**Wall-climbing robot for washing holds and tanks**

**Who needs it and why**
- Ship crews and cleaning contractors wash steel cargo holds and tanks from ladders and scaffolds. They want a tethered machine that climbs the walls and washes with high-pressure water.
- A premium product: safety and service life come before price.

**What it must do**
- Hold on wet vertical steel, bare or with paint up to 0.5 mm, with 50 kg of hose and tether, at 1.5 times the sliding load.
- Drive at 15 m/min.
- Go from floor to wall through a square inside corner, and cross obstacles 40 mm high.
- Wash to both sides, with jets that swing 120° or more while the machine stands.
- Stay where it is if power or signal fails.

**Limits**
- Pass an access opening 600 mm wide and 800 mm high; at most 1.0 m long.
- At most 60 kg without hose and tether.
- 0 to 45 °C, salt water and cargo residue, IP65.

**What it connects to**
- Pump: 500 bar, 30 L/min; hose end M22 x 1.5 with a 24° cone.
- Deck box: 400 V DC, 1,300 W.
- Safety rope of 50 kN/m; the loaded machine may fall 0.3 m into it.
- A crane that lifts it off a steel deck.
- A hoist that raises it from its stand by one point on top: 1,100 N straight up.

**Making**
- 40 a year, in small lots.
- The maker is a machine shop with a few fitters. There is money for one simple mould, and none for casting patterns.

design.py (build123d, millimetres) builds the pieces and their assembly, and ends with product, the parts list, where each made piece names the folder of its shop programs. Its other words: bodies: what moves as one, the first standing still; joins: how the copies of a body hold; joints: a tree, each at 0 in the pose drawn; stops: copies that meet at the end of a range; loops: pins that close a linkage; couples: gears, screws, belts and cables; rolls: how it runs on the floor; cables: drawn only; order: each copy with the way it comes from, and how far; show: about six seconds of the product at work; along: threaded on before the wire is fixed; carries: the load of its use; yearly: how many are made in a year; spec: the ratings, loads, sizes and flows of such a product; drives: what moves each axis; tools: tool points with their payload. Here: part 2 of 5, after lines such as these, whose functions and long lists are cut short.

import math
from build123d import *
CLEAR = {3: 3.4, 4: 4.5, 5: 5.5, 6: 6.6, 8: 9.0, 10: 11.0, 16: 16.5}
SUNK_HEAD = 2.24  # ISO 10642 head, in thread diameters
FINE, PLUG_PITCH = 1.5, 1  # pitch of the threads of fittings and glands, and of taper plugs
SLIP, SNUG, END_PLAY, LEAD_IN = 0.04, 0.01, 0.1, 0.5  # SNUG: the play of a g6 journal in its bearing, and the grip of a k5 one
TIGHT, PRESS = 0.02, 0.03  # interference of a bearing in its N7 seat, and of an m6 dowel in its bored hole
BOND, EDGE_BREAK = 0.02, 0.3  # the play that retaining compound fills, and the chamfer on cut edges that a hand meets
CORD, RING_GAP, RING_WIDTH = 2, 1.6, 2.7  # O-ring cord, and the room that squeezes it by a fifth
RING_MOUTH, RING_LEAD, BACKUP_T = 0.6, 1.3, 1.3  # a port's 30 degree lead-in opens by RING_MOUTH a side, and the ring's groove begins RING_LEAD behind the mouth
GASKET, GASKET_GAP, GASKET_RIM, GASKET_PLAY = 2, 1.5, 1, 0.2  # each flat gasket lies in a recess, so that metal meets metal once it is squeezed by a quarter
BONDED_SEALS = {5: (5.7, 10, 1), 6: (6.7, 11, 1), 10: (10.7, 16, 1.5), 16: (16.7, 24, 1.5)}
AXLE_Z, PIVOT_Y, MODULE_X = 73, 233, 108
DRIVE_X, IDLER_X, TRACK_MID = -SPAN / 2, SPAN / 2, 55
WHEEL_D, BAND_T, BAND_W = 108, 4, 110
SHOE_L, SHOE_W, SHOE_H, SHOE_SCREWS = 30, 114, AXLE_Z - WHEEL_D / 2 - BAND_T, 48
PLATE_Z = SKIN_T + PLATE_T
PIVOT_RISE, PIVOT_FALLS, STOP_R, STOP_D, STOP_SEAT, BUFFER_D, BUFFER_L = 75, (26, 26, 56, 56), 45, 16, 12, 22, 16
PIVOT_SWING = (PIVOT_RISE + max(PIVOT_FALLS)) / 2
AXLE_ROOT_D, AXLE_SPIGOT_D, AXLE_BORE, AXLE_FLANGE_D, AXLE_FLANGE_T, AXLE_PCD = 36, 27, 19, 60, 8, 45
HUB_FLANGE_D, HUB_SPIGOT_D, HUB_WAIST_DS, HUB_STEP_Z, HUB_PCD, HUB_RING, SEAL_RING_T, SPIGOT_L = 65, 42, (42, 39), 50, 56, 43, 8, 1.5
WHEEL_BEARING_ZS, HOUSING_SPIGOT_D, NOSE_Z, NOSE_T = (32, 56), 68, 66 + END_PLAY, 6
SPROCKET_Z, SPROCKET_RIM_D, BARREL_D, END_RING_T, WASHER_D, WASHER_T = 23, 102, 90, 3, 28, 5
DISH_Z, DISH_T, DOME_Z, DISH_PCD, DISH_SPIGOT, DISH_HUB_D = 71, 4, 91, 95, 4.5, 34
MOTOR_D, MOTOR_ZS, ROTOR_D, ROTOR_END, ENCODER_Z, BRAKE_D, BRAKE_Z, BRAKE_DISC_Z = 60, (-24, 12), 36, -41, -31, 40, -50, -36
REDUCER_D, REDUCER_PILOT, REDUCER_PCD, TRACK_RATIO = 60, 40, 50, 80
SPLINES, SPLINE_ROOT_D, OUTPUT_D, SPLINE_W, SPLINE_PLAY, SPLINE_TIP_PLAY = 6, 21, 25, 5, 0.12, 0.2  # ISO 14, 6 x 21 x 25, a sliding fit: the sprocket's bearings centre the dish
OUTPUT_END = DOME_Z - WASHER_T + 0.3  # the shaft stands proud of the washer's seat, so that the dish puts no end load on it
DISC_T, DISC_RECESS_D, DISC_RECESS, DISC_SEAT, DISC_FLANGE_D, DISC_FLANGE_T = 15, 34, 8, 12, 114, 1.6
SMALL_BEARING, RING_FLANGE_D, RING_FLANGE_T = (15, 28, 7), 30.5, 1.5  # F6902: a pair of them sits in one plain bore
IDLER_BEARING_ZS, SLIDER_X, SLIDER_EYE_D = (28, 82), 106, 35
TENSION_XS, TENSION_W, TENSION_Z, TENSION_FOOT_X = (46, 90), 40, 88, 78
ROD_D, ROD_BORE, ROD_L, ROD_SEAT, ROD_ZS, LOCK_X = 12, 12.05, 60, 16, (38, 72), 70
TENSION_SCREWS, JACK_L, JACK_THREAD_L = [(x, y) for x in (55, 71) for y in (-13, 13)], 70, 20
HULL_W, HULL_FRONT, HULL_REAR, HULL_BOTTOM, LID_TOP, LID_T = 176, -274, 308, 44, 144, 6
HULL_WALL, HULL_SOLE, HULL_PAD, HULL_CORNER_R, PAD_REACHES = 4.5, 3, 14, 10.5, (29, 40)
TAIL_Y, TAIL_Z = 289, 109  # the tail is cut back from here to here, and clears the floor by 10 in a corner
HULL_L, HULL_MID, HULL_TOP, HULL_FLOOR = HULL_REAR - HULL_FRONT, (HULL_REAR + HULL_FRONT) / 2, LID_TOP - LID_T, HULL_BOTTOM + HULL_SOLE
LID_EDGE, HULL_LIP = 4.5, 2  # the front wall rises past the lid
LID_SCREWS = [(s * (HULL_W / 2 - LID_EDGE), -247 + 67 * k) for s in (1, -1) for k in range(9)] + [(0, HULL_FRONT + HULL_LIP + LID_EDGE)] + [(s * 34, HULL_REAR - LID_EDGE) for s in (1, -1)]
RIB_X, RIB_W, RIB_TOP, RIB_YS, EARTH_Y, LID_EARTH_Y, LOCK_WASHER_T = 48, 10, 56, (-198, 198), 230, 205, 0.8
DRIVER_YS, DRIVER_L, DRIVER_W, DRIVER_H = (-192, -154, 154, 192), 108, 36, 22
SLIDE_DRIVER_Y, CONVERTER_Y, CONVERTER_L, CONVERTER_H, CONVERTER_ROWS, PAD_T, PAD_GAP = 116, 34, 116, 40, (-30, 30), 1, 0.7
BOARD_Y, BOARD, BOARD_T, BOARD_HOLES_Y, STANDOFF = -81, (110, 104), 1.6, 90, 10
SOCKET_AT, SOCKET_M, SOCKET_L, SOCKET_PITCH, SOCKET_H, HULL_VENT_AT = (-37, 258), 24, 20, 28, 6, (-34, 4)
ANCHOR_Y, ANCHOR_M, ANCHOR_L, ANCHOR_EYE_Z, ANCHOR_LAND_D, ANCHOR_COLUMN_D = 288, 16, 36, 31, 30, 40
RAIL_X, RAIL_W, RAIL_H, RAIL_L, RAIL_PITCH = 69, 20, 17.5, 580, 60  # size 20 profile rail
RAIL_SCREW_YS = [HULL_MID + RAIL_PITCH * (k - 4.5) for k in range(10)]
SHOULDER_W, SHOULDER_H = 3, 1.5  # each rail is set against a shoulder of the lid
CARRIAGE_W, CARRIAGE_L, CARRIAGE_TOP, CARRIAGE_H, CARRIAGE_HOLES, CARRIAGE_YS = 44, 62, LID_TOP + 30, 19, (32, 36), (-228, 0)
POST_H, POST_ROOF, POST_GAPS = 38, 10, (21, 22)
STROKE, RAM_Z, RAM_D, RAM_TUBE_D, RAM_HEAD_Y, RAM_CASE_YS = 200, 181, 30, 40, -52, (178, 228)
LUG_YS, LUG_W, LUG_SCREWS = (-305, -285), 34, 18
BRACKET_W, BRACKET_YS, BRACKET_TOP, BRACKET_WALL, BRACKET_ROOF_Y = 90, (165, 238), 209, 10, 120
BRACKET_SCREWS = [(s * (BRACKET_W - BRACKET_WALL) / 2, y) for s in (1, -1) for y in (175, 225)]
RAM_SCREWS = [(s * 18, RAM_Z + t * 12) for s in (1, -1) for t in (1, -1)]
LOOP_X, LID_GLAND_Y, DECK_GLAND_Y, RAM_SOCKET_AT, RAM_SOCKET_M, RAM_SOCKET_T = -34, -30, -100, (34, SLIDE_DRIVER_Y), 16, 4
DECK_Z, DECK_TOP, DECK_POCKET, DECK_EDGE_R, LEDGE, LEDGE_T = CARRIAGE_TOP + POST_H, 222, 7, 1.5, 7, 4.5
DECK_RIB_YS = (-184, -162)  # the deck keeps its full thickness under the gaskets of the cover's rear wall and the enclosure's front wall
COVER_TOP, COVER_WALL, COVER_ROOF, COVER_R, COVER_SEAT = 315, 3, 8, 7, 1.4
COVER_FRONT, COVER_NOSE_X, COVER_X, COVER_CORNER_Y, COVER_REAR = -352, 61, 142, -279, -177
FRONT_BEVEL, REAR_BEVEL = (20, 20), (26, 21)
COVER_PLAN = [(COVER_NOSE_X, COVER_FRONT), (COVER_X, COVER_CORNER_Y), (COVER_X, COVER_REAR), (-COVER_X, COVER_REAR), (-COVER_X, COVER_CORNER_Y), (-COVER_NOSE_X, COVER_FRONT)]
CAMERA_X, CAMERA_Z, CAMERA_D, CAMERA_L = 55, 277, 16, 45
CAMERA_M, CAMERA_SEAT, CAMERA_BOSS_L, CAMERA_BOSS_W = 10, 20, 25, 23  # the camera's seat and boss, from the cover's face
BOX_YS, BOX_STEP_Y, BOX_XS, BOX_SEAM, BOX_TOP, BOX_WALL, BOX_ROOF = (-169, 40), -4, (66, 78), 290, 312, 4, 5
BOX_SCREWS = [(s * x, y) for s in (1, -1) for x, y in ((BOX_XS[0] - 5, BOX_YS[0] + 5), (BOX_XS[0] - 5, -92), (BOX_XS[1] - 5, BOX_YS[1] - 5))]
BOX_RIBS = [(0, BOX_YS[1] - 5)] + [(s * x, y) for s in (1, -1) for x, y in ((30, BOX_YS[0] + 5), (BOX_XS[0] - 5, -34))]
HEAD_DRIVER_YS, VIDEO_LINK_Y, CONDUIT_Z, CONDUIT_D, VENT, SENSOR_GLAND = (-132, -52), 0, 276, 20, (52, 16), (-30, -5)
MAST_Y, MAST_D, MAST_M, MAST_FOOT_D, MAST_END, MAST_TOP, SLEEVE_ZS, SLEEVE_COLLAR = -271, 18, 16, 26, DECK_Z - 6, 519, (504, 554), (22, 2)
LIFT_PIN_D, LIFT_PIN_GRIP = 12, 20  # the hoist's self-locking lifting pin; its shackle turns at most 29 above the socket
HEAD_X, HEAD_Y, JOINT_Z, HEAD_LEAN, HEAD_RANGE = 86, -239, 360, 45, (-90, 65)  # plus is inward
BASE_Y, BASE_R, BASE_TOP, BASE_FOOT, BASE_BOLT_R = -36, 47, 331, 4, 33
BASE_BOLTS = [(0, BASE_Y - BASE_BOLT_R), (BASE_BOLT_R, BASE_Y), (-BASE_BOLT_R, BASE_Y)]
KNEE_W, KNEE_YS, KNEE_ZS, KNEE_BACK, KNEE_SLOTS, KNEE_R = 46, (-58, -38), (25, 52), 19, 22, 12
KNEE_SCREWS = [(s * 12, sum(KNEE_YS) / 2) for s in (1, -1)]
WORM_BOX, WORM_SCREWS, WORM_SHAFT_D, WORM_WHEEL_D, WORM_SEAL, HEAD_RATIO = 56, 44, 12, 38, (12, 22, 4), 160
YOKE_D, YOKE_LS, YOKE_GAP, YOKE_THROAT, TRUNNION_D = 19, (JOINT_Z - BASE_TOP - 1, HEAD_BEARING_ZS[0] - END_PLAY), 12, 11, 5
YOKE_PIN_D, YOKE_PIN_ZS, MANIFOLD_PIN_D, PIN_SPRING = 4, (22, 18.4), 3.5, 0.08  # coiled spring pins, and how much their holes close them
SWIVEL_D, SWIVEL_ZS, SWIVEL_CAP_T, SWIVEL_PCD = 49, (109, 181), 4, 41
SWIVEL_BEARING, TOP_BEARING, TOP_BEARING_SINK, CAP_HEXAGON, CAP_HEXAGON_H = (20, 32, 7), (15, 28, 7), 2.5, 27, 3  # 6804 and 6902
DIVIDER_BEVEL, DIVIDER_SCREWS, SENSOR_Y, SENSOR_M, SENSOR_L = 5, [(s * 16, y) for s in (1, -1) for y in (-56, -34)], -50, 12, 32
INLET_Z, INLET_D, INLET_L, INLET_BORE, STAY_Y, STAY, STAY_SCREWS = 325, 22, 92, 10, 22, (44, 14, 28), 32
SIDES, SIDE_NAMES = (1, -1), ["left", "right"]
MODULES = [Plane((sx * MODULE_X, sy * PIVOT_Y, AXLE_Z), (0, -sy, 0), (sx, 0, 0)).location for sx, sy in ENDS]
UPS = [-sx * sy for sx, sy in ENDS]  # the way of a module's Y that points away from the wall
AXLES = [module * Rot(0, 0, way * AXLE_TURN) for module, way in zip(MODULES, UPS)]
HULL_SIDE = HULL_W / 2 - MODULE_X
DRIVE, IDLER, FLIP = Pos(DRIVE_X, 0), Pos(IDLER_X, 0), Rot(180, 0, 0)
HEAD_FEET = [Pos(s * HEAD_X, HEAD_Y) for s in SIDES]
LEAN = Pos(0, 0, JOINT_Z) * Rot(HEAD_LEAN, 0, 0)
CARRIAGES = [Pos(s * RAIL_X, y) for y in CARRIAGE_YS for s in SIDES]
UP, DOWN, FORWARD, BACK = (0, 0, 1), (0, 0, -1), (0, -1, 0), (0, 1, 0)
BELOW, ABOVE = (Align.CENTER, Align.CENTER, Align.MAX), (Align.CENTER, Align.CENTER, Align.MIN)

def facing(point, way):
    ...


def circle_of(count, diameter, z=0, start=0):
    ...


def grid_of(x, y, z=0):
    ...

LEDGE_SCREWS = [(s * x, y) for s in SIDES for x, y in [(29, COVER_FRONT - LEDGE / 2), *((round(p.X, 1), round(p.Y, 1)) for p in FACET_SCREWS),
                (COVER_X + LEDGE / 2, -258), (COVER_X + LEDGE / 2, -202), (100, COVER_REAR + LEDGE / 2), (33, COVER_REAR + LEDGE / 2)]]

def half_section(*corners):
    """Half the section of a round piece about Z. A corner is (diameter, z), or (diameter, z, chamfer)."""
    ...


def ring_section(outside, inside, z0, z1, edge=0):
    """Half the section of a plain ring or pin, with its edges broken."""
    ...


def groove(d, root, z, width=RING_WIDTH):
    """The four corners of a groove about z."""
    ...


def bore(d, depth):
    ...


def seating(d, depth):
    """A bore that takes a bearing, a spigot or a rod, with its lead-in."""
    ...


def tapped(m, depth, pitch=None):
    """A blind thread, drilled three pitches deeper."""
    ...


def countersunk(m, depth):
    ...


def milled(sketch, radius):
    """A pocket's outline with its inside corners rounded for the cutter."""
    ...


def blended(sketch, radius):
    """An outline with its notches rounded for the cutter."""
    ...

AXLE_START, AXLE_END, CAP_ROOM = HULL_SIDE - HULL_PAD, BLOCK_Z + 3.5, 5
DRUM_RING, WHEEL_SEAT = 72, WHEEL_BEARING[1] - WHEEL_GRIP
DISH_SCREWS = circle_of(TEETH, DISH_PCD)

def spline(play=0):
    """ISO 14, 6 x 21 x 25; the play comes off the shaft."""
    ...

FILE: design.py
def make_sprocket_dish():
    """Splined to the reducer's shaft, it drives the sprocket, and closes it with an O-ring on its spigot and another on the end washer."""
    spigot, root, start, top, seat = WHEEL_SEAT - 0.2, WHEEL_SEAT - 2 * RING_GAP, DISH_Z - DISH_SPIGOT, DISH_Z + DISH_T, DOME_Z - WASHER_T
    with BuildPart() as part:
        revolve(half_section((SPLINE_ROOT_D, start, LEAD_IN), (DISH_HUB_D, start), (DISH_HUB_D, DISH_Z), (76, DISH_Z), (76, start), (spigot, start, LEAD_IN),
                             *groove(spigot, root, DISH_Z - RING_WIDTH / 2)[:3], (SPROCKET_RIM_D, DISH_Z), (SPROCKET_RIM_D, top), (68, top), (62, top + 4), (48, top + 11), (DISH_HUB_D, DOME_Z),
                             (WASHER_D, DOME_Z, LEAD_IN), (WASHER_D, seat), (SPLINE_ROOT_D, seat)), Axis.Z)
        with BuildSketch(Plane.XY.offset(start)):
            add(spline())
        extrude(amount=seat - start, mode=Mode.SUBTRACT)
        with Locations(*[Pos(0, 0, top) * hole for hole in DISH_SCREWS]):
            bore(CLEAR[4], DISH_T)
    return part.part


def make_end_washer():
    d = WASHER_D - SLIP
    with BuildPart() as part:
        revolve(half_section((CLEAR[6], 0), (d, 0, 0.3), *groove(d, WASHER_D - 2 * RING_GAP, WASHER_T / 2), (d, WASHER_T, 0.3), (SUNK_HEAD * 6, WASHER_T),
                             (CLEAR[6], WASHER_T - (SUNK_HEAD * 6 - CLEAR[6]) / 2)), Axis.Z)
    return part.part


def make_end_ring():
    """Carries the band outboard of the sprocket."""
    with BuildPart() as part:
        revolve(half_section((72, 0), (WHEEL_D, 0, LEAD_IN), (WHEEL_D, 9, LEAD_IN), (WHEEL_D - 5, 9, LEAD_IN), (WHEEL_D - 5, END_RING_T), (72, END_RING_T, LEAD_IN)), Axis.Z)
        with Locations(*[Pos(0, 0, END_RING_T) * hole for hole in DISH_SCREWS]):
            bore(CLEAR[4], END_RING_T)
    return part.part


REDUCER_FACE = NOSE_Z - NOSE_T


def make_track_stator():
    z0, z1 = MOTOR_ZS
    with BuildPart() as part:
        revolve(half_section((8.06, z0), (MOTOR_D, z0, 1), (MOTOR_D, z1, 1), (8.06, z1), (8.06, z1 - 6), (ROTOR_D + 1, z1 - 6), (ROTOR_D + 1, z0 + 6), (8.06, z0 + 6)), Axis.Z)
    return part.part


def make_track_rotor():
    """Shaft, magnets, sun gear and brake disc."""
    z0, z1 = MOTOR_ZS
    with BuildPart() as part:
        revolve(half_section((0, ROTOR_END), (8, ROTOR_END), *groove(8, BRAKE_D - 8, BRAKE_DISC_Z, 3), (8, z0 + 7), (ROTOR_D, z0 + 7), (ROTOR_D, z1 - 7), (8, z1 - 7), (8, z1 + 14), (0, z1 + 14)), Axis.Z)
    return part.part


def make_track_brake():
    """The last stage of the motor. Its release button faces the drum's plug: an M6 x 16 screw in the plug's place presses it, and a dead robot can be rolled off the steel onto a wooden ramp."""
    with BuildPart() as part:
        revolve(half_section((0, BRAKE_Z + 1), (8, BRAKE_Z + 1), (8, BRAKE_Z + 4), (12, BRAKE_Z + 4), (12, BRAKE_Z), (BRAKE_D, BRAKE_Z, 1), (BRAKE_D, ENCODER_Z), (9, ENCODER_Z),
                             *groove(9, BRAKE_D - 7, BRAKE_DISC_Z, 3.6)[::-1], (9, ROTOR_END - 1), (0, ROTOR_END - 1)), Axis.Z)
    return part.part


def make_track_encoder():
    """A hollow ring between the motor and its brake."""
    with BuildPart() as part:
        revolve(ring_section(BRAKE_D, 9, ENCODER_Z, MOTOR_ZS[0]), Axis.Z)
    return part.part


def make_track_reducer():
    z0, face = MOTOR_ZS[1], REDUCER_FACE
    with BuildPart() as part:
        revolve(half_section((9, z0), (REDUCER_D, z0), (REDUCER_D, face, LEAD_IN), (REDUCER_PILOT - SLIP, face), (REDUCER_PILOT - SLIP, face + 4, LEAD_IN), (OUTPUT_D + 0.06, face + 4),
                             (OUTPUT_D + 0.06, face - 14), (50, face - 14), (50, z0 + 4), (9, z0 + 4)), Axis.Z)
        with Locations(*circle_of(8, REDUCER_PCD, face)):
            bore(5, 12)
    return part.part


def make_track_output():
    """The reducer's planet carrier and splined shaft."""
    z0, d, start = MOTOR_ZS[1] + 4.2, OUTPUT_D - 0.02, REDUCER_FACE + 4.5
    with BuildPart() as part:
        revolve(half_section((9, z0), (49, z0), (49, REDUCER_FACE - 14.2), (d, REDUCER_FACE - 14.2), (d, OUTPUT_END, LEAD_IN), (6, OUTPUT_END), (6, OUTPUT_END - 14), (0, OUTPUT_END - 14),
                             (0, z0 + 11), (9, z0 + 11)), Axis.Z)
        with BuildSketch(Plane.XY.offset(start)):
            Circle(OUTPUT_D)
            add(spline(SPLINE_PLAY), mode=Mode.SUBTRACT)
        extrude(amount=OUTPUT_END - start, mode=Mode.SUBTRACT)
    return part.part


# ---- Idler
DISC_FACE = TRACK_MID + SHOE_W / 2
DISC_HUB = DISC_FACE - IDLER_BEARING_ZS[1] - END_PLAY
IDLER_AXLE_L = SHOE_W - 2 * DISC_SEAT


def make_idler_disc():
    """Z counts inward from the outer face. The flanges of the pair lead the band, so that its studs meet the guide's slot."""
    d = SMALL_BEARING[0] + SLIP
    with BuildPart() as part:
        revolve(half_section((CLEAR[8], DISC_RECESS), (DISC_RECESS_D, DISC_RECESS), (DISC_RECESS_D, 0, 1), (DISC_FLANGE_D, 0, LEAD_IN), (DISC_FLANGE_D, DISC_FLANGE_T, LEAD_IN),
                             (WHEEL_D, DISC_FLANGE_T), (WHEEL_D, DISC_T, LEAD_IN), (23, DISC_T), (23, DISC_HUB - 2, LEAD_IN), (19, DISC_HUB - 2), (19, DISC_HUB), (d, DISC_HUB, LEAD_IN), (d, DISC_SEAT), (CLEAR[8], DISC_SEAT)), Axis.Z)
        with BuildSketch(Plane.XY.offset(2.5)):  # hollow behind the face
            Circle(WHEEL_D / 2 - 3)
            Circle(DISC_RECESS_D / 2 + 3, mode=Mode.SUBTRACT)
        extrude(amount=DISC_T, mode=Mode.SUBTRACT)
    return part.part


def make_idler_axle():
    with BuildPart() as part:
        revolve(ring_section(SMALL_BEARING[0] + SNUG, 0, 0, IDLER_AXLE_L, LEAD_IN), Axis.Z)
        with Locations(Pos(0, 0, IDLER_AXLE_L), FLIP):
            tapped(8, 16)
    return part.part


def make_idler_slider():
    z0, z1 = IDLER_BEARING_ZS[0] + RING_FLANGE_T, IDLER_BEARING_ZS[1] - RING_FLANGE_T
    with BuildSketch() as outline:
        with Locations(IDLER):
            Circle(SLIDER_EYE_D / 2)
        with Locations(((SLIDER_X + IDLER_X) / 2, 0)):
            RectangleRounded(IDLER_X - SLIDER_X, 19, 1)
    with BuildPart() as part:
        with BuildSketch(Plane.XY.offset(z0)):
            add(blended(outline.sketch, 8.5))
        extrude(amount=z1 - z0)
        with Locations(IDLER * Pos(0, 0, z1), IDLER * Pos(0, 0, z0) * FLIP):
            seating(SMALL_BEARING[1] - TIGHT, z1 - z0)
        with Locations(*[facing((SLIDER_X, 0, z), (-1, 0, 0)) for z in ROD_ZS]):
            seating(ROD_D - PRESS, ROD_SEAT)
    return part.part


def make_tension_block():
    """Guides the slider's two rods; the jack bolt between them, turned from the pivot's side, sets the band so that its upper run can be pressed in by 8, and a set screw locks it."""
    x0, x1 = TENSION_XS
    with BuildPart() as part:
        with BuildSketch(Plane.XZ) as side:
            Polygon((x0, PLATE_Z), (TENSION_FOOT_X, PLATE_Z), (TENSION_FOOT_X, PLATE_Z + 5), (x1, PLATE_Z + 17), (x1, TENSION_Z), (x0, TENSION_Z), align=None)
            fillet(side.vertices().sort_by_distance((TENSION_FOOT_X, PLATE_Z + 5))[0], 8.5)
        extrude(amount=TENSION_W / 2, both=True)
        for side in SIDES:
            with BuildSketch(Plane.XZ.offset(side * TENSION_W / 2)):
                with Locations(((x0 + x1) / 2, 57)):
                    RectangleRounded(x1 - x0 - 7, 54, 5.5)
            extrude(amount=-side * 11.5, mode=Mode.SUBTRACT)
        with Locations(*[facing((x1, 0, z), (1, 0, 0)) for z in ROD_ZS]):
            seating(ROD_BORE, x1 - x0)
        with Locations(facing((x1, 0, TRACK_MID), (1, 0, 0))):
            bore(8, x1 - x0)
            bore(CLEAR[8], x1 - x0 - JACK_THREAD_L)
        with BuildSketch(Plane.XY.offset(TENSION_Z)):
            with Locations((LOCK_X, 0)):
                SlotOverall(16, 7, rotation=90)
        extrude(amount=-2, mode=Mode.SUBTRACT)
        with Locations((LOCK_X, 0, TENSION_Z)):
            bore(6, TENSION_Z - ROD_ZS[1])
        with Locations(*[Pos(x, y, PLATE_Z) * FLIP for x, y in TENSION_SCREWS]):
            tapped(5, 12)
    return part.part


# ---- Hull
STOP_PINS = [MODULES[k] * Rot(0, 0, -UPS[k] * angle) * Pos(0, UPS[k] * STOP_R, HULL_SIDE)
             for k, angle in [(k, PIVOT_RISE - PIVOT_SWING) for k in range(4)] + [(k, PIVOT_SWING - PIVOT_FALLS[k]) for k in range(2)]]
AXLE_SCREWS = [axle * hole * FLIP for axle in AXLES for hole in circle_of(4, AXLE_PCD, AXLE_START, 45)]
UNIT_SCREWS = [(s * RIB_X, y) for y in (*DRIVER_YS, SLIDE_DRIVER_Y) for s in SIDES]
CONVERTER_SCREWS = [Pos(0, CONVERTER_Y) * p for p in grid_of(2 * RIB_X, CONVERTER_L - 16)]
BOARD_SCREWS = [Pos(0, BOARD_Y) * p for p in grid_of(2 * RIB_X, BOARD_HOLES_Y)]
SOCKET, HULL_VENT, RAM_SOCKET = [Pos(x, y, LID_TOP) for x, y in (SOCKET_AT, HULL_VENT_AT, RAM_SOCKET_AT)]
ANCHOR = Pos(0, ANCHOR_Y, LID_TOP) * Rot(0, 0, 90)
EARTHS = [Pos(0, EARTH_Y, RIB_TOP), Pos(0, LID_EARTH_Y, HULL_TOP) * Rot(0, 180, 0)]  # hull and lid each have a stud of their own


def hull_room(rear=HULL_REAR, pads=True):
    """The room at a height where the hull ends at the given place. A front pad reaches further back, for its second stop pin."""
    front, (short, long) = HULL_FRONT + HULL_LIP, PAD_REACHES
    with BuildSketch() as room:
        with Locations((0, (front + rear) / 2)):
            Rectangle(HULL_W - 2 * HULL_WALL, rear - front - 2 * HULL_WALL)
        with Locations(*LID_SCREWS):
            Circle(LID_EDGE, mode=Mode.SUBTRACT)
        with Locations((0, ANCHOR_Y)):
            Circle(ANCHOR_COLUMN_D / 2, mode=Mode.SUBTRACT)
        for y0, y1 in ((-PIVOT_Y - short, long - PIVOT_Y), (PIVOT_Y - short, PIVOT_Y + short)) * pads:
            with Locations(*[(s * HULL_W / 2, (y0 + y1) / 2) for s in SIDES]):
                RectangleRounded(2 * HULL_PAD, y1 - y0, 3, mode=Mode.SUBTRACT)
    return milled(room.sketch, HULL_CORNER_R)


def lid_outline():
    with BuildSketch() as outline:
        with Locations((0, HULL_REAR)):
            RectangleRounded(HULL_W, HULL_L - HULL_LIP - 0.3, 1, align=(Align.CENTER, Align.MAX))
    return outline.sketch


def hull_seat(play=0):
    """The gasket's recess. It passes round the land on which the anchor eye clamps the lid."""
    with BuildSketch() as seat:
        with Locations((0, HULL_MID + HULL_LIP / 2)):
            Rectangle(HULL_W - 2 * (GASKET_RIM + play), HULL_L - HULL_LIP - 2 * (GASKET_RIM + play))
        with Locations((0, HULL_REAR)):
            SlotCenterToCenter(2 * (HULL_REAR - ANCHOR_Y), ANCHOR_LAND_D + 2 * play, rotation=90, mode=Mode.SUBTRACT)
    return milled(seat.sketch, HULL_CORNER_R - play)


def make_hull():
    with BuildPart() as part:
        with BuildSketch(Plane.YZ):
            Polygon((HULL_FRONT, HULL_BOTTOM), (TAIL_Y, HULL_BOTTOM), (HULL_REAR, TAIL_Z), (HULL_REAR, HULL_TOP), (HULL_FRONT, HULL_TOP), align=None)
        extrude(amount=HULL_W / 2, both=True)
        with Locations((0, HULL_FRONT + HULL_LIP / 2, HULL_TOP)):
            Box(HULL_W, HULL_LIP, LID_TOP - HULL_TOP, align=ABOVE)
        for floor, rear in ((HULL_FLOOR, TAIL_Y), (TAIL_Z, HULL_REAR)):
            with BuildSketch(Plane.XY.offset(floor)):
                add(hull_room(rear))
            extrude(amount=HULL_TOP, mode=Mode.SUBTRACT)
        with BuildSketch(Plane.XY.offset(HULL_TOP)):
            add(hull_seat())
        extrude(amount=-GASKET_GAP, mode=Mode.SUBTRACT)
        with BuildSketch(Plane.XY.offset(HULL_FLOOR)):  # two ribs carry the electrics, and a boss the earth screw
            with Locations(*[(s * RIB_X, sum(RIB_YS) / 2) for s in SIDES]):
                SlotOverall(RIB_YS[1] - RIB_YS[0], RIB_W, rotation=90)
            with Locations((0, EARTH_Y)):
                Circle(6)
        extrude(amount=RIB_TOP - HULL_FLOOR)
        with Locations(*[(x, y, HULL_TOP - GASKET_GAP) for x, y in LID_SCREWS]):
            tapped(4, 11)
        with Locations((0, ANCHOR_Y, HULL_TOP)):
            tapped(ANCHOR_M, ANCHOR_L - LID_T + 3)
        with Locations(*[(x, y, RIB_TOP) for x, y in UNIT_SCREWS], EARTHS[0], *[p * Pos(0, 0, RIB_TOP) for p in CONVERTER_SCREWS]):
            tapped(4, 7.5)
        with Locations(*[p * Pos(0, 0, RIB_TOP) for p in BOARD_SCREWS]):
            tapped(3, 7)
        with Locations(*[module * Pos(0, 0, HULL_SIDE) for module in MODULES]):
            seating(AXLE_SPIGOT_D, HULL_PAD)
        with Locations(*AXLE_SCREWS):
            bore(CLEAR[6], HULL_PAD)
        with Locations(*STOP_PINS):
            seating(STOP_D - PRESS, STOP_SEAT)
    return part.part


def make_hull_gasket():
    with BuildPart() as part:
        with BuildSketch():
            add(hull_seat(GASKET_PLAY))
            add(hull_room(pads=False), mode=Mode.SUBTRACT)
            with Locations(*LID_SCREWS):
                Circle(CLEAR[4] / 2, mode=Mode.SUBTRACT)
        extrude(amount=GASKET)
    return part.part


def make_hull_lid():
    with BuildPart() as part:
        with BuildSketch(Plane.XY.offset(LID_TOP)):
            add(lid_outline())
        extrude(amount=-LID_T)
        chamfer(part.edges().filter_by(Plane.XY), EDGE_BREAK)
        with BuildSketch(Plane.XY.offset(LID_TOP)):
            with Locations(*[(s * (RAIL_X - (RAIL_W + SHOULDER_W) / 2), HULL_MID) for s in SIDES]):
                SlotOverall(RAIL_L - 20, SHOULDER_W, rotation=90)
        extrude(amount=SHOULDER_H)
        with BuildSketch(Plane.XY.offset(LID_TOP - LID_T)):  # lightened from below
            for y0, y1 in ((HULL_FRONT + 16, -155), (-147, LID_GLAND_Y - 14), (HULL_VENT_AT[1] + 14, RAM_SOCKET_AT[1] - 14)):
                with Locations((0, (y0 + y1) / 2)):
                    RectangleRounded(2 * RAIL_X - 14, y1 - y0, 8.5)
        extrude(amount=LID_T - 2.5, mode=Mode.SUBTRACT)
        with Locations(*[(x, y, LID_TOP) for x, y in LID_SCREWS]):
            bore(CLEAR[4], LID_T)
        with Locations(*[(s * RAIL_X, y, LID_TOP) for s in SIDES for y in RAIL_SCREW_YS]):
            bore(5, LID_T)
        with Locations(*[(x, y, LID_TOP) for x, y in BRACKET_SCREWS]):
            bore(CLEAR[5], LID_T)
        for place, m in ((Pos(LOOP_X, LID_GLAND_Y, LID_TOP), 12), (HULL_VENT, 12), (RAM_SOCKET, RAM_SOCKET_M), (SOCKET, SOCKET_M), (ANCHOR, CLEAR[ANCHOR_M]), (EARTHS[1], 4)):
            with Locations(place):
                bore(m, LID_T)
    return part.part


UNIT_W = 2 * RIB_X - RIB_W - 4


def electric_unit(length, height, holes, below=0, rows=(0,)):
    """A cased unit with two flanges across the ribs, and rows of sockets on top."""
    with BuildPart() as part:
        Box(DRIVER_L, max(holes) - min(holes) + 16, 2, align=ABOVE)
        with Locations((0, 0, -below)):
            Box(UNIT_W, length, height + below, align=ABOVE)
        with Locations(*[(x, y, height) for x in (-SOCKET_PITCH, 0, SOCKET_PITCH) for y in rows]):
            Box(22, 14, SOCKET_H, align=ABOVE)
        with Locations(*[(s * RIB_X, y, 2) for s in SIDES for y in holes]):
            bore(CLEAR[4], 2)
    return part.part


def make_driver():
    return electric_unit(DRIVER_W, DRIVER_H, [0])


def make_converter():
    """Its screws press its base plate into the thermal pad on the hull's floor."""
    return electric_unit(CONVERTER_L, CONVERTER_H, [8 - CONVERTER_L / 2, CONVERTER_L / 2 - 8], RIB_TOP - HULL_FLOOR - PAD_GAP, CONVERTER_ROWS)


def make_thermal_pad():
    with BuildPart() as part:
        Box(UNIT_W - 2, CONVERTER_L - 2, PAD_T)
    return part.part


def make_earth_lug():
    """Ring terminal; the wire leaves toward +Y."""
    with BuildPart() as part:
        revolve(ring_section(8, 4.3, 0, 1.2), Axis.Z)
        with Locations((0, 4.5)):
            Box(3, 4, 1.2, align=ABOVE)
        with Locations(facing((0, 4.5, 1.2), BACK)):
            Cylinder(1.9, 9, align=ABOVE)
    return part.part


def make_lock_washer():
    """Its teeth bite through the anodising."""
    with BuildPart() as part:
        revolve(ring_section(8, 4.3, 0, LOCK_WASHER_T), Axis.Z)
    return part.part


def make_controller_board():
    with BuildPart() as part:
        with BuildSketch():
            Rectangle(*BOARD)
            with GridLocations(2 * RIB_X, BOARD_HOLES_Y, 2, 2):
                Circle(1.6, mode=Mode.SUBTRACT)
        extrude(amount=BOARD_T)
    return part.part


def make_tether_socket():
    with BuildPart() as part:
        revolve(half_section((0, -SOCKET_L), (SOCKET_M - 4, -SOCKET_L), (SOCKET_M - 4, -9), (SOCKET_M, -9), (SOCKET_M, 0), (28, 0), (28, SOCKET_L, 1), (22, SOCKET_L), (22, 10), (0, 10)), Axis.Z)
        with BuildSketch():
            RegularPolygon(16, 6, major_radius=False)
        extrude(amount=5)
    return part.part


def make_anchor_eye():
    with BuildPart() as part:
        revolve(half_section((0, -ANCHOR_L), (ANCHOR_M, -ANCHOR_L, 1.5), (ANCHOR_M, 0), (36, 0, LEAD_IN), (36, 12, 2), (0, 12)), Axis.Z)
        with Locations((0, 0, ANCHOR_EYE_Z)):
            Torus(21.5, 5.5, rotation=(90, 0, 0))
    return part.part


def make_vent():
    """Breather with a membrane."""
    with BuildPart() as part:
        revolve(half_section((0, -5), (12, -5), (12, 0), (32, 0), (32, 7, 1), (18, 7), (18, 17), (24, 17), (24, 21, 1), (0, 21)), Axis.Z)
        with BuildSketch(Plane.XY.offset(10)):
            RegularPolygon(11, 6, major_radius=False)
        extrude(amount=7)
    return part.part


def make_elbow_gland():
    """The cable leaves toward -Y."""
    with BuildPart() as part:
        revolve(half_section((0, -6), (12, -6), (12, 0), (16, 0), (16, 18, 2), (0, 18)), Axis.Z)
        with Locations(facing((0, 0, 10), FORWARD)):
            Cylinder(7, 20, align=ABOVE)
            Cylinder(3.75, 20, align=ABOVE, mode=Mode.SUBTRACT)
        with Locations((0, 0, 13)):
            bore(8, 20)
    return part.part


def make_gland():
    with BuildPart() as part:
        revolve(half_section((6, -8), (12, -8), (12, 0), (16.8, 0), (16.8, 22, 2), (6, 22)), Axis.Z)
    return part.part


def make_actuator_socket():
    """Wired from below before the lid goes on."""
    with BuildPart() as part:
        revolve(half_section((0, -LID_T - 2), (RAM_SOCKET_M, -LID_T - 2), (RAM_SOCKET_M, 0), (0, 0)), Axis.Z)
        with BuildSketch():
            RegularPolygon(9.5, 6, major_radius=False)
        extrude(amount=RAM_SOCKET_T)
        with Locations((0, 0, RAM_SOCKET_T)):
            bore(12, 7)
    return part.part


def make_actuator_plug():
    with BuildPart() as part:
        revolve(half_section((0, -6), (12, -6), (12, 0), (15, 0), (15, 18, 2), (0, 18)), Axis.Z)
    return part.part


# ---- Slide
def rail_profile(play=0):
    half = RAIL_W / 2 + play
    side = [(half, -play), (half, 11), (half - 2, 12.5), (half - 2, 13.5), (half, 15), (half, RAIL_H + play)]
    with BuildSketch(Plane.XZ) as profile:
        Polygon(*side, *[(-x, z) for x, z in side[::-1]], align=None)
    return profile.sketch


def make_rail():
    with BuildPart() as part:
        extrude(rail_profile(), RAIL_L / 2, both=True)
        with Locations(*[(0, y - HULL_MID, RAIL_H) for y in RAIL_SCREW_YS]):
            bore(9.5, 7.5)
            bore(6, RAIL_H)
    return part.part


def make_carriage():
    top = CARRIAGE_TOP - LID_TOP
    with BuildPart() as part:
        with Locations((0, 0, top)):
            Box(CARRIAGE_W, CARRIAGE_L, CARRIAGE_H, align=BELOW)
        extrude(rail_profile(0.05), CARRIAGE_L, both=True, mode=Mode.SUBTRACT)
        with Locations(*grid_of(*CARRIAGE_HOLES, top)):
            bore(5, 9)
    return part.part


def post_shape():
    """Two legs under a plate, standing on a carriage."""
    with BuildPart() as part:
        Box(CARRIAGE_W, CARRIAGE_L, POST_H, align=ABOVE)
        Box(POST_GAPS[0], CARRIAGE_L, POST_H - POST_ROOF, align=ABOVE, mode=Mode.SUBTRACT)
        with Locations(*grid_of(*CARRIAGE_HOLES, POST_H)):
            bore(CLEAR[5], POST_H)
    return part.part


def make_post():
    """The front post, whose legs are parted into four pillars."""
    with BuildPart() as part:
        add(post_shape())
        Box(CARRIAGE_W, POST_GAPS[1], POST_H - POST_ROOF, align=ABOVE, mode=Mode.SUBTRACT)
    return part.part

def make_side_bracket():
    """The rear post, with a window and a cheek that covers the carriage and the deck's edge."""
    with BuildPart() as part:
        add(post_shape())
        with BuildSketch(Plane.YZ.offset(CARRIAGE_W / 2)):
            with Locations((0, 16.5)):
                Rectangle(CARRIAGE_L, 67)
        extrude(amount=3)
        with BuildSketch(Plane.YZ):
            with Locations((0, 14.5)):
                RectangleRounded(21, 24, 3.2)
        extrude(amount=CARRIAGE_W, both=True, mode=Mode.SUBTRACT)
    return part.part


RAM_PLACE = Pos(0, 0, RAM_Z) * Rot(-90, 0, 0)


def make_actuator_case():
    """Tube, gear case and motor of the slide's actuator; Z runs toward the rear."""
    y0, y1 = RAM_CASE_YS
    with BuildPart() as part:
        revolve(half_section((RAM_D + 0.1, RAM_HEAD_Y), (RAM_TUBE_D, RAM_HEAD_Y, 1), (RAM_TUBE_D, y0), (0, y0), (0, RAM_HEAD_Y + STROKE + 24), (34.1, RAM_HEAD_Y + STROKE + 24),
                             (34.1, RAM_HEAD_Y + 12), (RAM_D + 0.1, RAM_HEAD_Y + 12)), Axis.Z)
        with BuildSketch(Plane.XY.offset(y0)):
            with Locations((0, 6)):
                RectangleRounded(64, 52, 8)
        extrude(amount=y1 - y0)
        chamfer(part.edges().group_by(Axis.Z)[-1], 6)
        with Locations(*[(x, RAM_Z - z, y1) for x, z in RAM_SCREWS]):
            bore(5, 12)
    return part.part


def make_actuator_rod():
    y0, piston = LUG_YS[1], RAM_HEAD_Y + 12
    with BuildPart() as part:
        revolve(half_section((10, y0), (33, y0, LEAD_IN), (33, y0 + 20), (38, y0 + 20), *groove(38, 33, y0 + 25, 4), (38, y0 + 30), (RAM_D, y0 + 30), (RAM_D, piston), (34, piston), (34, piston + 12), (26, piston + 12), (26, y0 + 34), (0, y0 + 34),
                             (0, y0 + 18), (10, y0 + 18)), Axis.Z)
    return part.part


def make_lug():
    """Hangs under the deck and takes the actuator's rod."""
    y0, y1 = LUG_YS
    with BuildPart() as part:
        with BuildSketch(Plane.XZ.offset(-y1)):
            with Locations((0, RAM_Z)):
                Circle(LUG_W / 2)
                Rectangle(LUG_W, DECK_Z - RAM_Z, align=(Align.CENTER, Align.MIN))
        extrude(amount=y1 - y0)
        with Locations(facing((0, y0, RAM_Z), FORWARD)):
            countersunk(10, y1 - y0)
        with Locations(facing((LUG_SCREWS / 2, y0, RAM_Z + 17), FORWARD)):
            bore(2.5, 3)
        with Locations(*[(s * LUG_SCREWS / 2, (y0 + y1) / 2, DECK_Z) for s in SIDES]):
            tapped(6, 13)
    return part.part


def make_rear_bracket():
    """Takes the actuator's thrust and roofs its gear case."""
    (y0, y1), half = BRACKET_YS, BRACKET_W / 2
    with BuildPart() as part:
        with BuildSketch(Plane.XY.offset(LID_TOP)):
            with Locations((0, (y0 + y1) / 2)):
                RectangleRounded(BRACKET_W, y1 - y0, 1.5)
            with Locations((0, y0)):
                RectangleRounded(BRACKET_W - 2 * BRACKET_WALL, 2 * (RAM_CASE_YS[1] - y0), 8.5, mode=Mode.SUBTRACT)
        extrude(amount=BRACKET_TOP - LID_TOP - 5)
        with BuildSketch(Plane.XY.offset(BRACKET_TOP)):
            with Locations((0, (BRACKET_ROOF_Y + y1) / 2)):
                RectangleRounded(BRACKET_W, y1 - BRACKET_ROOF_Y, 1.5)
        extrude(amount=-5)
        with Locations(*[(s * half, y, BRACKET_TOP) for s in SIDES for y in (188, 207)]):
            Box(6, 7, BRACKET_TOP, align=BELOW, mode=Mode.SUBTRACT)
        with Locations(*[Pos(x, y, LID_TOP) * FLIP for x, y in BRACKET_SCREWS]):
            tapped(5, 12)
        with Locations(*[facing((x, y1, z), BACK) for x, z in RAM_SCREWS]):
            bore(CLEAR[5], y1 - RAM_CASE_YS[1])
    return part.part


# ---- Deck, cover and rear enclosure
POST_SCREWS = [carriage * hole for carriage in CARRIAGES for hole in grid_of(*CARRIAGE_HOLES, DECK_TOP)]
LUG_SCREW_PLACES = [Pos(s * LUG_SCREWS / 2, sum(LUG_YS) / 2, DECK_TOP) for s in SIDES]
DECK_UNIT_SCREWS = [(s * RIB_X, y) for y in (*HEAD_DRIVER_YS, VIDEO_LINK_Y) for s in SIDES]
CAMERA = facing((CAMERA_X, COVER_FRONT, CAMERA_Z), FORWARD)
CONDUIT = facing((0, BOX_YS[0] + BOX_WALL, CONDUIT_Z), BACK)
ROOF_SCREWS = DIVIDER_SCREWS + [(s * STAY_SCREWS / 2, STAY_Y) for s in SIDES]


def cover_outline(more=0):
    with BuildSketch() as outline:
        Polygon(*COVER_PLAN, align=None)
        fillet(outline.vertices(), COVER_R)
        if more:
            offset(amount=more)
    return outline.sketch


def cover_room(y0=COVER_FRONT, y1=COVER_REAR, boss=True):
    with BuildSketch() as room:
        add(cover_outline(-COVER_WALL))
        with Locations((0, (y0 + y1) / 2)):
            Rectangle(2 * COVER_X, y1 - y0, mode=Mode.INTERSECT)
        if boss:
            with Locations((CAMERA_X, COVER_FRONT)):
                RectangleRounded(CAMERA_BOSS_W, 2 * CAMERA_BOSS_L, 2, mode=Mode.SUBTRACT)
    return milled(room.sketch, HULL_CORNER_R)


def box_outline():
    (y0, y1), (x0, x1) = BOX_YS, BOX_XS
    side = [(x0, y0), (x0, BOX_STEP_Y - 10), (x1, BOX_STEP_Y), (x1, y1)]
    with BuildSketch() as outline:
        Polygon(*side, *[(-x, y) for x, y in side[::-1]], align=None)
        fillet(outline.vertices().filter_by(lambda v: abs(v.Y - BOX_STEP_Y + 10) > 1), 5)
    return blended(outline.sketch, 8.5)


def box_seat(play=0):
    with BuildSketch() as seat:
        add(box_outline())
        offset(amount=-GASKET_RIM - play)
    return milled(seat.sketch, 3.5)


def box_room(ribs=()):
    with BuildSketch() as room:
        add(box_outline())
        offset(amount=-BOX_WALL)
        with Locations(*BOX_SCREWS, *ribs):
            Circle(5, mode=Mode.SUBTRACT)
    return milled(room.sketch, 8.5)


def make_deck():
    ear = RAIL_X + CARRIAGE_W / 2
    with BuildSketch() as outline:
        add(cover_outline(LEDGE))
        with Locations((0, COVER_REAR / 2)):
            Rectangle(2 * BOX_XS[0] + 4, -COVER_REAR)
        RectangleRounded(2 * ear, CARRIAGE_L, 2)  # ends with the posts, so that a raised rear drum passes
        with Locations((0, BOX_YS[1] / 2)):
            RectangleRounded(2 * BOX_XS[1], BOX_YS[1], 5)
    with BuildPart() as part:
        with BuildSketch(Plane.XY.offset(DECK_Z)):
            add(blended(outline.sketch, 8.5))
        extrude(amount=DECK_TOP - DECK_Z)
        fillet(part.edges().group_by(Axis.Z)[0], DECK_EDGE_R)
        with BuildSketch(Plane.XY.offset(DECK_Z)) as pockets:  # lightened from below
            for s in SIDES:
                Polygon(*[(s * x, y) for x, y in ((22, -345), (58, -345), (135, -276), (135, -190), (95, -190), (95, -263), (22, -263))][::s], align=None)
            for x, y0, y1 in ((42, -257, DECK_RIB_YS[0]), (42, DECK_RIB_YS[1], DECK_GLAND_Y - 14), (42, DECK_GLAND_Y + 14, 28)):
                with Locations((0, (y0 + y1) / 2)):
                    Rectangle(2 * x, y1 - y0)
            fillet(pockets.vertices(), 8.5)
        extrude(amount=DECK_POCKET, mode=Mode.SUBTRACT)
        with Locations(*POST_SCREWS):
            bore(CLEAR[5], DECK_TOP - DECK_Z)
        with Locations(*LUG_SCREW_PLACES):
            bore(CLEAR[6], DECK_TOP - DECK_Z)
        with Locations(*[(x, y, DECK_TOP) for x, y in LEDGE_SCREWS]):
            bore(3, DECK_TOP - DECK_Z)
        with Locations(*[(x, y, DECK_TOP) for x, y in DECK_UNIT_SCREWS]):
            tapped(4, 5.5)
        with Locations(*[Pos(x, y, DECK_Z) * FLIP for x, y in BOX_SCREWS]):
            countersunk(4, DECK_TOP - DECK_Z)
        with Locations((0, MAST_Y, DECK_TOP)):
            bore(MAST_M, DECK_TOP - DECK_Z)
        with Locations((LOOP_X, DECK_GLAND_Y, DECK_TOP)):
            bore(12, DECK_TOP - DECK_Z)
    return part.part


def make_cover_gasket():
    with BuildPart() as part:
        with BuildSketch():
            add(cover_outline(COVER_SEAT - GASKET_PLAY))
            add(cover_outline(-COVER_WALL), mode=Mode.SUBTRACT)
        extrude(amount=GASKET)
    return part.part


def cover_shape():
    """The faceted outside, with all its edges rounded."""
    with BuildPart() as part:
        with BuildSketch(Plane.XY.offset(DECK_TOP)):
            Polygon(*COVER_PLAN, align=None)
        extrude(amount=COVER_TOP - DECK_TOP)
        with BuildSketch(Plane.YZ):
            Polygon((COVER_FRONT, DECK_TOP), (COVER_REAR, DECK_TOP), (COVER_REAR, COVER_TOP - REAR_BEVEL[1]), (COVER_REAR - REAR_BEVEL[0], COVER_TOP),
                    (COVER_FRONT + FRONT_BEVEL[0], COVER_TOP), (COVER_FRONT, COVER_TOP - FRONT_BEVEL[1]), align=None)
        extrude(amount=COVER_X + 1, both=True, mode=Mode.INTERSECT)
        fillet(part.edges().filter_by(lambda e: e.center().Z > DECK_TOP + 1), COVER_R)
    return part.part


def make_front_cover():
    with BuildPart() as part:
        with BuildSketch(Plane.XY.offset(DECK_TOP)):
            add(cover_outline(LEDGE))
        extrude(amount=LEDGE_T)
        chamfer(part.edges().filter_by(Plane.XY), EDGE_BREAK)
        add(cover_shape())
        with BuildSketch(Plane.XY.offset(DECK_TOP)):  # up to the camera's boss
            add(cover_room(boss=False))
        extrude(amount=CAMERA_Z - CAMERA_BOSS_W / 2 - DECK_TOP, mode=Mode.SUBTRACT)
        for share, top in ((0, COVER_TOP - 24), (0.5, COVER_TOP - 15), (0.85, COVER_TOP - COVER_ROOF)):  # hollowed in steps under the bevels
            with BuildSketch(Plane.XY.offset(DECK_TOP)):
                add(cover_room(COVER_FRONT + share * (FRONT_BEVEL[0] + COVER_WALL), COVER_REAR - share * (REAR_BEVEL[0] + COVER_WALL)))
            extrude(amount=top - DECK_TOP, mode=Mode.SUBTRACT)
        with BuildSketch(Plane.XY.offset(COVER_TOP - COVER_ROOF)):  # the roof is as thin as the walls in front of the mast and behind it
            for y, width, length in ((MAST_Y - 37, 120, 36), (MAST_Y + 41, 100, 44)):
                with Locations((0, y)):
                    RectangleRounded(width, length, HULL_CORNER_R)
        extrude(amount=COVER_ROOF - COVER_WALL, mode=Mode.SUBTRACT)
        with BuildSketch(Plane.XY.offset(DECK_TOP)):
            add(cover_outline(COVER_SEAT))
        extrude(amount=GASKET_GAP, mode=Mode.SUBTRACT)
        with Locations(*[(x, y, DECK_TOP + LEDGE_T) for x, y in LEDGE_SCREWS]):
            bore(CLEAR[3], LEDGE_T)
        with Locations(*[foot * Pos(0, 0, COVER_TOP) for foot in HEAD_FEET]):
            seating(WORM_SEAL[1], COVER_ROOF)
            with Locations(*BASE_BOLTS):
                bore(6, COVER_ROOF)
            with GridLocations(WORM_SCREWS, WORM_SCREWS, 2, 2):
                countersunk(4, COVER_ROOF)
        with Locations((0, MAST_Y, COVER_TOP)):
            seating(MAST_FOOT_D, COVER_ROOF)
        with Locations(CAMERA):
            bore(CAMERA_D + 0.1, CAMERA_SEAT)
            bore(CLEAR[CAMERA_M], CAMERA_BOSS_L)
        with Locations(facing((0, COVER_REAR, CONDUIT_Z), BACK)):
            bore(CONDUIT_D, COVER_WALL)
    return part.part


def make_camera():
    """Goes in from the front; a nut on its threaded tail draws its shoulder onto a bonded washer."""
    shoulder = BONDED_SEALS[CAMERA_M][2] - CAMERA_SEAT
    with BuildPart() as part:
        revolve(half_section((0, -CAMERA_L), (CAMERA_M, -CAMERA_L, 1), (CAMERA_M, shoulder), (CAMERA_D, shoulder), (CAMERA_D, -3), (CAMERA_D - 3, -3), (CAMERA_D - 5, -6), (0, -5)), Axis.Z)
    return part.part


def make_conduit():
    """Rubber sleeve from the rear enclosure into the front cover."""
    through = BOX_YS[0] + BOX_WALL - COVER_REAR + COVER_WALL
    with BuildPart() as part:
        revolve(half_section((16, 2), (24, 2), (24, 0), (CONDUIT_D + 0.6, 0), (CONDUIT_D + 0.6, -through - 2, LEAD_IN), (16, -through - 2)), Axis.Z)
    return part.part


def make_enclosure_gasket():
    with BuildPart() as part:
        with BuildSketch():
            add(box_seat(GASKET_PLAY))
            add(box_room(), mode=Mode.SUBTRACT)
            with Locations(*BOX_SCREWS):
                Circle(CLEAR[4] / 2, mode=Mode.SUBTRACT)
        extrude(amount=GASKET)
    return part.part


def make_rear_enclosure():
    with BuildPart() as part:
        with BuildSketch(Plane.XY.offset(DECK_TOP)):
            add(box_outline())
            add(box_room(BOX_RIBS), mode=Mode.SUBTRACT)
        extrude(amount=BOX_SEAM - DECK_TOP)
        with BuildSketch(Plane.XY.offset(DECK_TOP), Plane.XY.offset(BOX_SEAM - GASKET_GAP)):
            add(box_seat())
        extrude(amount=GASKET_GAP, mode=Mode.SUBTRACT)
        with Locations(*[place for x, y in BOX_SCREWS for place in (Pos(x, y, BOX_SEAM - GASKET_GAP), Pos(x, y, DECK_TOP + GASKET_GAP) * FLIP)]):
            tapped(4, 11)
        with Locations(CONDUIT):
            bore(CONDUIT_D, BOX_WALL)
    return part.part


def make_enclosure_lid():
    with BuildPart() as part:
        with BuildSketch(Plane.XY.offset(BOX_SEAM)):
            add(box_outline())
        extrude(amount=BOX_TOP - BOX_SEAM)
        fillet(part.edges().group_by(Axis.Z)[-1], 3)
        chamfer(part.edges().group_by(Axis.Z)[0], EDGE_BREAK)
        with BuildSketch(Plane.XY.offset(BOX_SEAM)):
            add(box_room())
        extrude(amount=BOX_TOP - BOX_SEAM - BOX_ROOF, mode=Mode.SUBTRACT)
        with Locations(*[(x, y, BOX_TOP) for x, y in BOX_SCREWS]):
            bore(7.5, 5)
            bore(CLEAR[4], BOX_TOP - BOX_SEAM)
        with Locations(*[(x, y, BOX_TOP) for x, y in ROOF_SCREWS]):
            bore(CLEAR[5], BOX_ROOF)
        with Locations((*VENT, BOX_TOP), (*SENSOR_GLAND, BOX_TOP)):
            bore(12, BOX_ROOF)
    return part.part


# ---- Mast
def make_mast():
    """By its top the hoist lifts the robot upright from its stand, off the steel. On a wall no rope is made fast to it: the safety rope goes to the anchor eye.
    It is of bar that is sold quenched and tempered, and its upper thread is of the bar's full size and runs out without an undercut."""
    with BuildPart() as part:
        revolve(half_section((0, MAST_END), (MAST_M, MAST_END, 1), (MAST_M, DECK_TOP - 2.5), (MAST_M - 2.3, DECK_TOP - 2.5), (MAST_M - 2.3, DECK_TOP), (MAST_D, DECK_TOP), (MAST_D, MAST_TOP, 1), (0, MAST_TOP)), Axis.Z)
    return part.part


def make_mast_foot():
    """Steadies and seals the mast in the cover's roof."""
    hole = MAST_D + 0.1
    with BuildPart() as part:
        revolve(half_section((hole, -COVER_ROOF, 0.3), (MAST_FOOT_D - SLIP, -COVER_ROOF, LEAD_IN), (MAST_FOOT_D - SLIP, 0), (38, 0), (38, 5, 1), (24, 5), (24, 9, LEAD_IN), (hole, 9, 0.3),
                             *groove(hole, MAST_D + 2 * RING_GAP, 2)[::-1]), Axis.Z)
    return part.part


def make_mast_sleeve():
    """Socket for the hoist's lifting pin, set with thread lock. The pin's balls spread under the ledge where the bore widens, and a cross hole drains it."""
    (z0, z1), (collar, step) = SLEEVE_ZS, SLEEVE_COLLAR
    with BuildPart() as part:
        revolve(half_section((0, z0), (collar, z0, 0.3), (collar, z0 + step), (28, z0 + step, LEAD_IN), (28, z1, LEAD_IN), (0, z1)), Axis.Z)
        with Locations((0, 0, z1)):
            seating(LIFT_PIN_D, z1 - z0)
        with Locations(Pos(0, 0, z0) * FLIP):
            bore(MAST_D, MAST_TOP - z0)
            bore(MAST_D - FINE, z1 - LIFT_PIN_GRIP - z0)
        with Locations((0, 0, MAST_TOP + 3)):
            Cylinder(2, 30, rotation=(0, 90, 0), mode=Mode.SUBTRACT)
    return part.part


# ---- Spray head
WORM_TOP = COVER_TOP - COVER_ROOF
WORM_PLACES = [foot * Pos(0, 0, WORM_TOP) * Rot(0, 0, 90 - 90 * s) for foot, s in zip(HEAD_FEET, SIDES)]
WORM_AXIS = facing((-WORM_BOX / 2, 20, -25), (-1, 0, 0))
SWIVEL_BEARING_ZS = (SWIVEL_ZS[0] + 1, SWIVEL_ZS[1] - TOP_BEARING_SINK - TOP_BEARING[2])


def make_head_base():
    with BuildSketch() as outline:
        side = [(4, BASE_Y - BASE_R + 2), (BASE_R - 3, BASE_Y - 5), (BASE_R - 3, BASE_Y + 18), (10, 16)]
        Polygon(*side, *[(-x, y) for x, y in side[::-1]], align=None)
    with BuildPart() as part:
        with BuildSketch(Plane.XY.offset(BASE_TOP)):
            add(outline.sketch)
        extrude(amount=COVER_TOP + BASE_FOOT - BASE_TOP)
        with BuildSketch(Plane.XY.offset(COVER_TOP)):
            with Locations(*BASE_BOLTS):
                Circle(8)
            Circle(14)
        extrude(amount=BASE_FOOT)
        with Locations((0, 0, COVER_TOP)):  # centres the base in the bore that also centres the gearbox
            Cylinder((WORM_SEAL[1] - SLIP) / 2, SPIGOT_L, align=BELOW)
        with Locations((0, 0, BASE_TOP)):
            bore(WORM_SHAFT_D + 1, BASE_TOP - COVER_TOP + SPIGOT_L)
            with Locations(*BASE_BOLTS):
                bore(CLEAR[6], BASE_TOP - COVER_TOP)
        with Locations(*[Pos(x, y, COVER_TOP + BASE_FOOT) * FLIP for x, y in KNEE_SCREWS]):
            countersunk(5, BASE_TOP - COVER_TOP)
    return part.part


def make_head_bracket():
    """A knee that holds the two bearings of the leaning spindle. Their standing rings slide into its bore by hand, so that no press works through the balls."""
    lean, (y0, y1) = math.radians(HEAD_LEAN), KNEE_YS
    under, over = [JOINT_Z + (z + y * math.sin(lean)) / math.cos(lean) for z, y in zip(KNEE_ZS, (y1, y0))]
    back = [(LEAN * Pos(0, KNEE_BACK, z)).position for z in KNEE_ZS]
    with BuildPart() as part:
        with BuildSketch(Plane.YZ) as side:
            Polygon((y0, BASE_TOP), (y1, BASE_TOP), (y1, under), *[(p.Y, p.Z) for p in back], (y0, over), align=None)
            fillet(side.vertices().filter_by(lambda v: abs(v.X - y1) < 0.1 and v.Y > BASE_TOP + 1), 8.5)
            fillet(side.vertices().sort_by_distance((y0, over))[0], KNEE_R)
        extrude(amount=KNEE_W / 2, both=True)
        with BuildSketch(Plane.XZ.offset(-y0)):
            with Locations(*[(s * KNEE_SLOTS / 2, BASE_TOP + 14) for s in SIDES]):
                SlotOverall(22, 9, rotation=90)
        extrude(amount=-4, mode=Mode.SUBTRACT)
        with Locations(LEAN * Pos(0, 0, KNEE_ZS[1]), LEAN * Pos(0, 0, KNEE_ZS[0]) * FLIP):
            seating(SMALL_BEARING[1] + BOND, KNEE_ZS[1] - KNEE_ZS[0])
        with Locations(*[Pos(x, y, BASE_TOP) * FLIP for x, y in KNEE_SCREWS]):
            tapped(5, 15)
    return part.part


def make_head_gearbox():
    """Worm gearbox with its brushless motor, and the absolute encoder under its output."""
    with BuildPart() as part:
        with BuildSketch():
            RectangleRounded(WORM_BOX, WORM_BOX, 4)
        extrude(amount=-44)
        revolve(ring_section(WORM_SEAL[1] - SLIP, 0, 0, 2), Axis.Z)
        revolve(ring_section(36, 0, -60, -44), Axis.Z)
        with Locations(WORM_AXIS * Pos(0, 0, -WORM_BOX)):
            Cylinder(12, WORM_BOX, align=ABOVE)
        with Locations(WORM_AXIS):
            Cylinder(21, 48, align=ABOVE)
        revolve(half_section((0, 2), (WORM_SHAFT_D + 0.06, 2), *groove(WORM_SHAFT_D + 0.06, WORM_WHEEL_D + 0.4, -25, 12.4)[::-1], (WORM_SHAFT_D + 0.06, -48), (0, -48)), Axis.Z, mode=Mode.SUBTRACT)
        with GridLocations(WORM_SCREWS, WORM_SCREWS, 2, 2):
            bore(4, 10)
    return part.part


def make_head_output():
    """Worm wheel and output shaft; Z points down from the universal joint."""
    top = JOINT_Z - WORM_TOP
    with BuildPart() as part:
        revolve(half_section((0, YOKE_THROAT + 4), (WORM_SHAFT_D, YOKE_THROAT + 4, LEAD_IN), *groove(WORM_SHAFT_D, WORM_WHEEL_D, top + 25, 12), (WORM_SHAFT_D, top + 47), (0, top + 47)), Axis.Z)
        with Locations((0, 0, YOKE_PIN_ZS[0])):
            Cylinder(YOKE_PIN_D / 2, YOKE_D, rotation=(0, 90, 0), mode=Mode.SUBTRACT)
    return part.part


def yoke(length, pin_z):
    """One half of the universal joint; its pins lie along Y."""
    with BuildPart() as part:
        with BuildSketch(Plane.XZ):
            Circle(4)
            Polygon((-4, 0), (4, 0), (4, YOKE_THROAT - 2), (YOKE_D / 2, YOKE_THROAT + 5), (YOKE_D / 2, length), (-YOKE_D / 2, length), (-YOKE_D / 2, YOKE_THROAT + 5), (-4, YOKE_THROAT - 2), align=None)
            Circle(TRUNNION_D / 2 + 0.02, mode=Mode.SUBTRACT)
        extrude(amount=YOKE_D, both=True)
        Cylinder(YOKE_D / 2 - 0.01, 2 * length, mode=Mode.INTERSECT)
        Box(YOKE_D, YOKE_GAP, 2 * YOKE_THROAT, mode=Mode.SUBTRACT)
        with Locations((0, 0, length)):
            bore(WORM_SHAFT_D + 0.02, length - YOKE_THROAT - 2)
        with Locations((0, 0, pin_z)):
            Cylinder(YOKE_PIN_D / 2, YOKE_D + 1, rotation=(0, 90, 0), mode=Mode.SUBTRACT)
    return part.part


def make_lower_yoke():
    return yoke(YOKE_LS[0], YOKE_PIN_ZS[0])


def make_upper_yoke():
    return yoke(YOKE_LS[1], YOKE_PIN_ZS[1])


def make_joint_cross():
    with BuildPart() as part:
        Cylinder(YOKE_GAP / 2 - 0.05, TRUNNION_D + 0.6)
        Cylinder(TRUNNION_D / 2, YOKE_D - 1, rotation=(90, 0, 0))
        Cylinder(TRUNNION_D / 2, YOKE_D - 1, rotation=(0, 90, 0))
    return part.part


SPINDLE_GROOVE_Z, SPINDLE_GROOVE_W = 4.75, RING_WIDTH + BACKUP_T  # from the manifold's middle; each holds an O-ring and, outside it, a back-up ring
COLLAR_Z = SWIVEL_ZS[1] + END_PLAY
SPINDLE_END = COLLAR_Z - BONDED_SEALS[10][2]
SPINDLE_SHOULDER, RELIEF_W = SWIVEL_BEARING_ZS[0] + SWIVEL_BEARING[2] + 1.5, 4
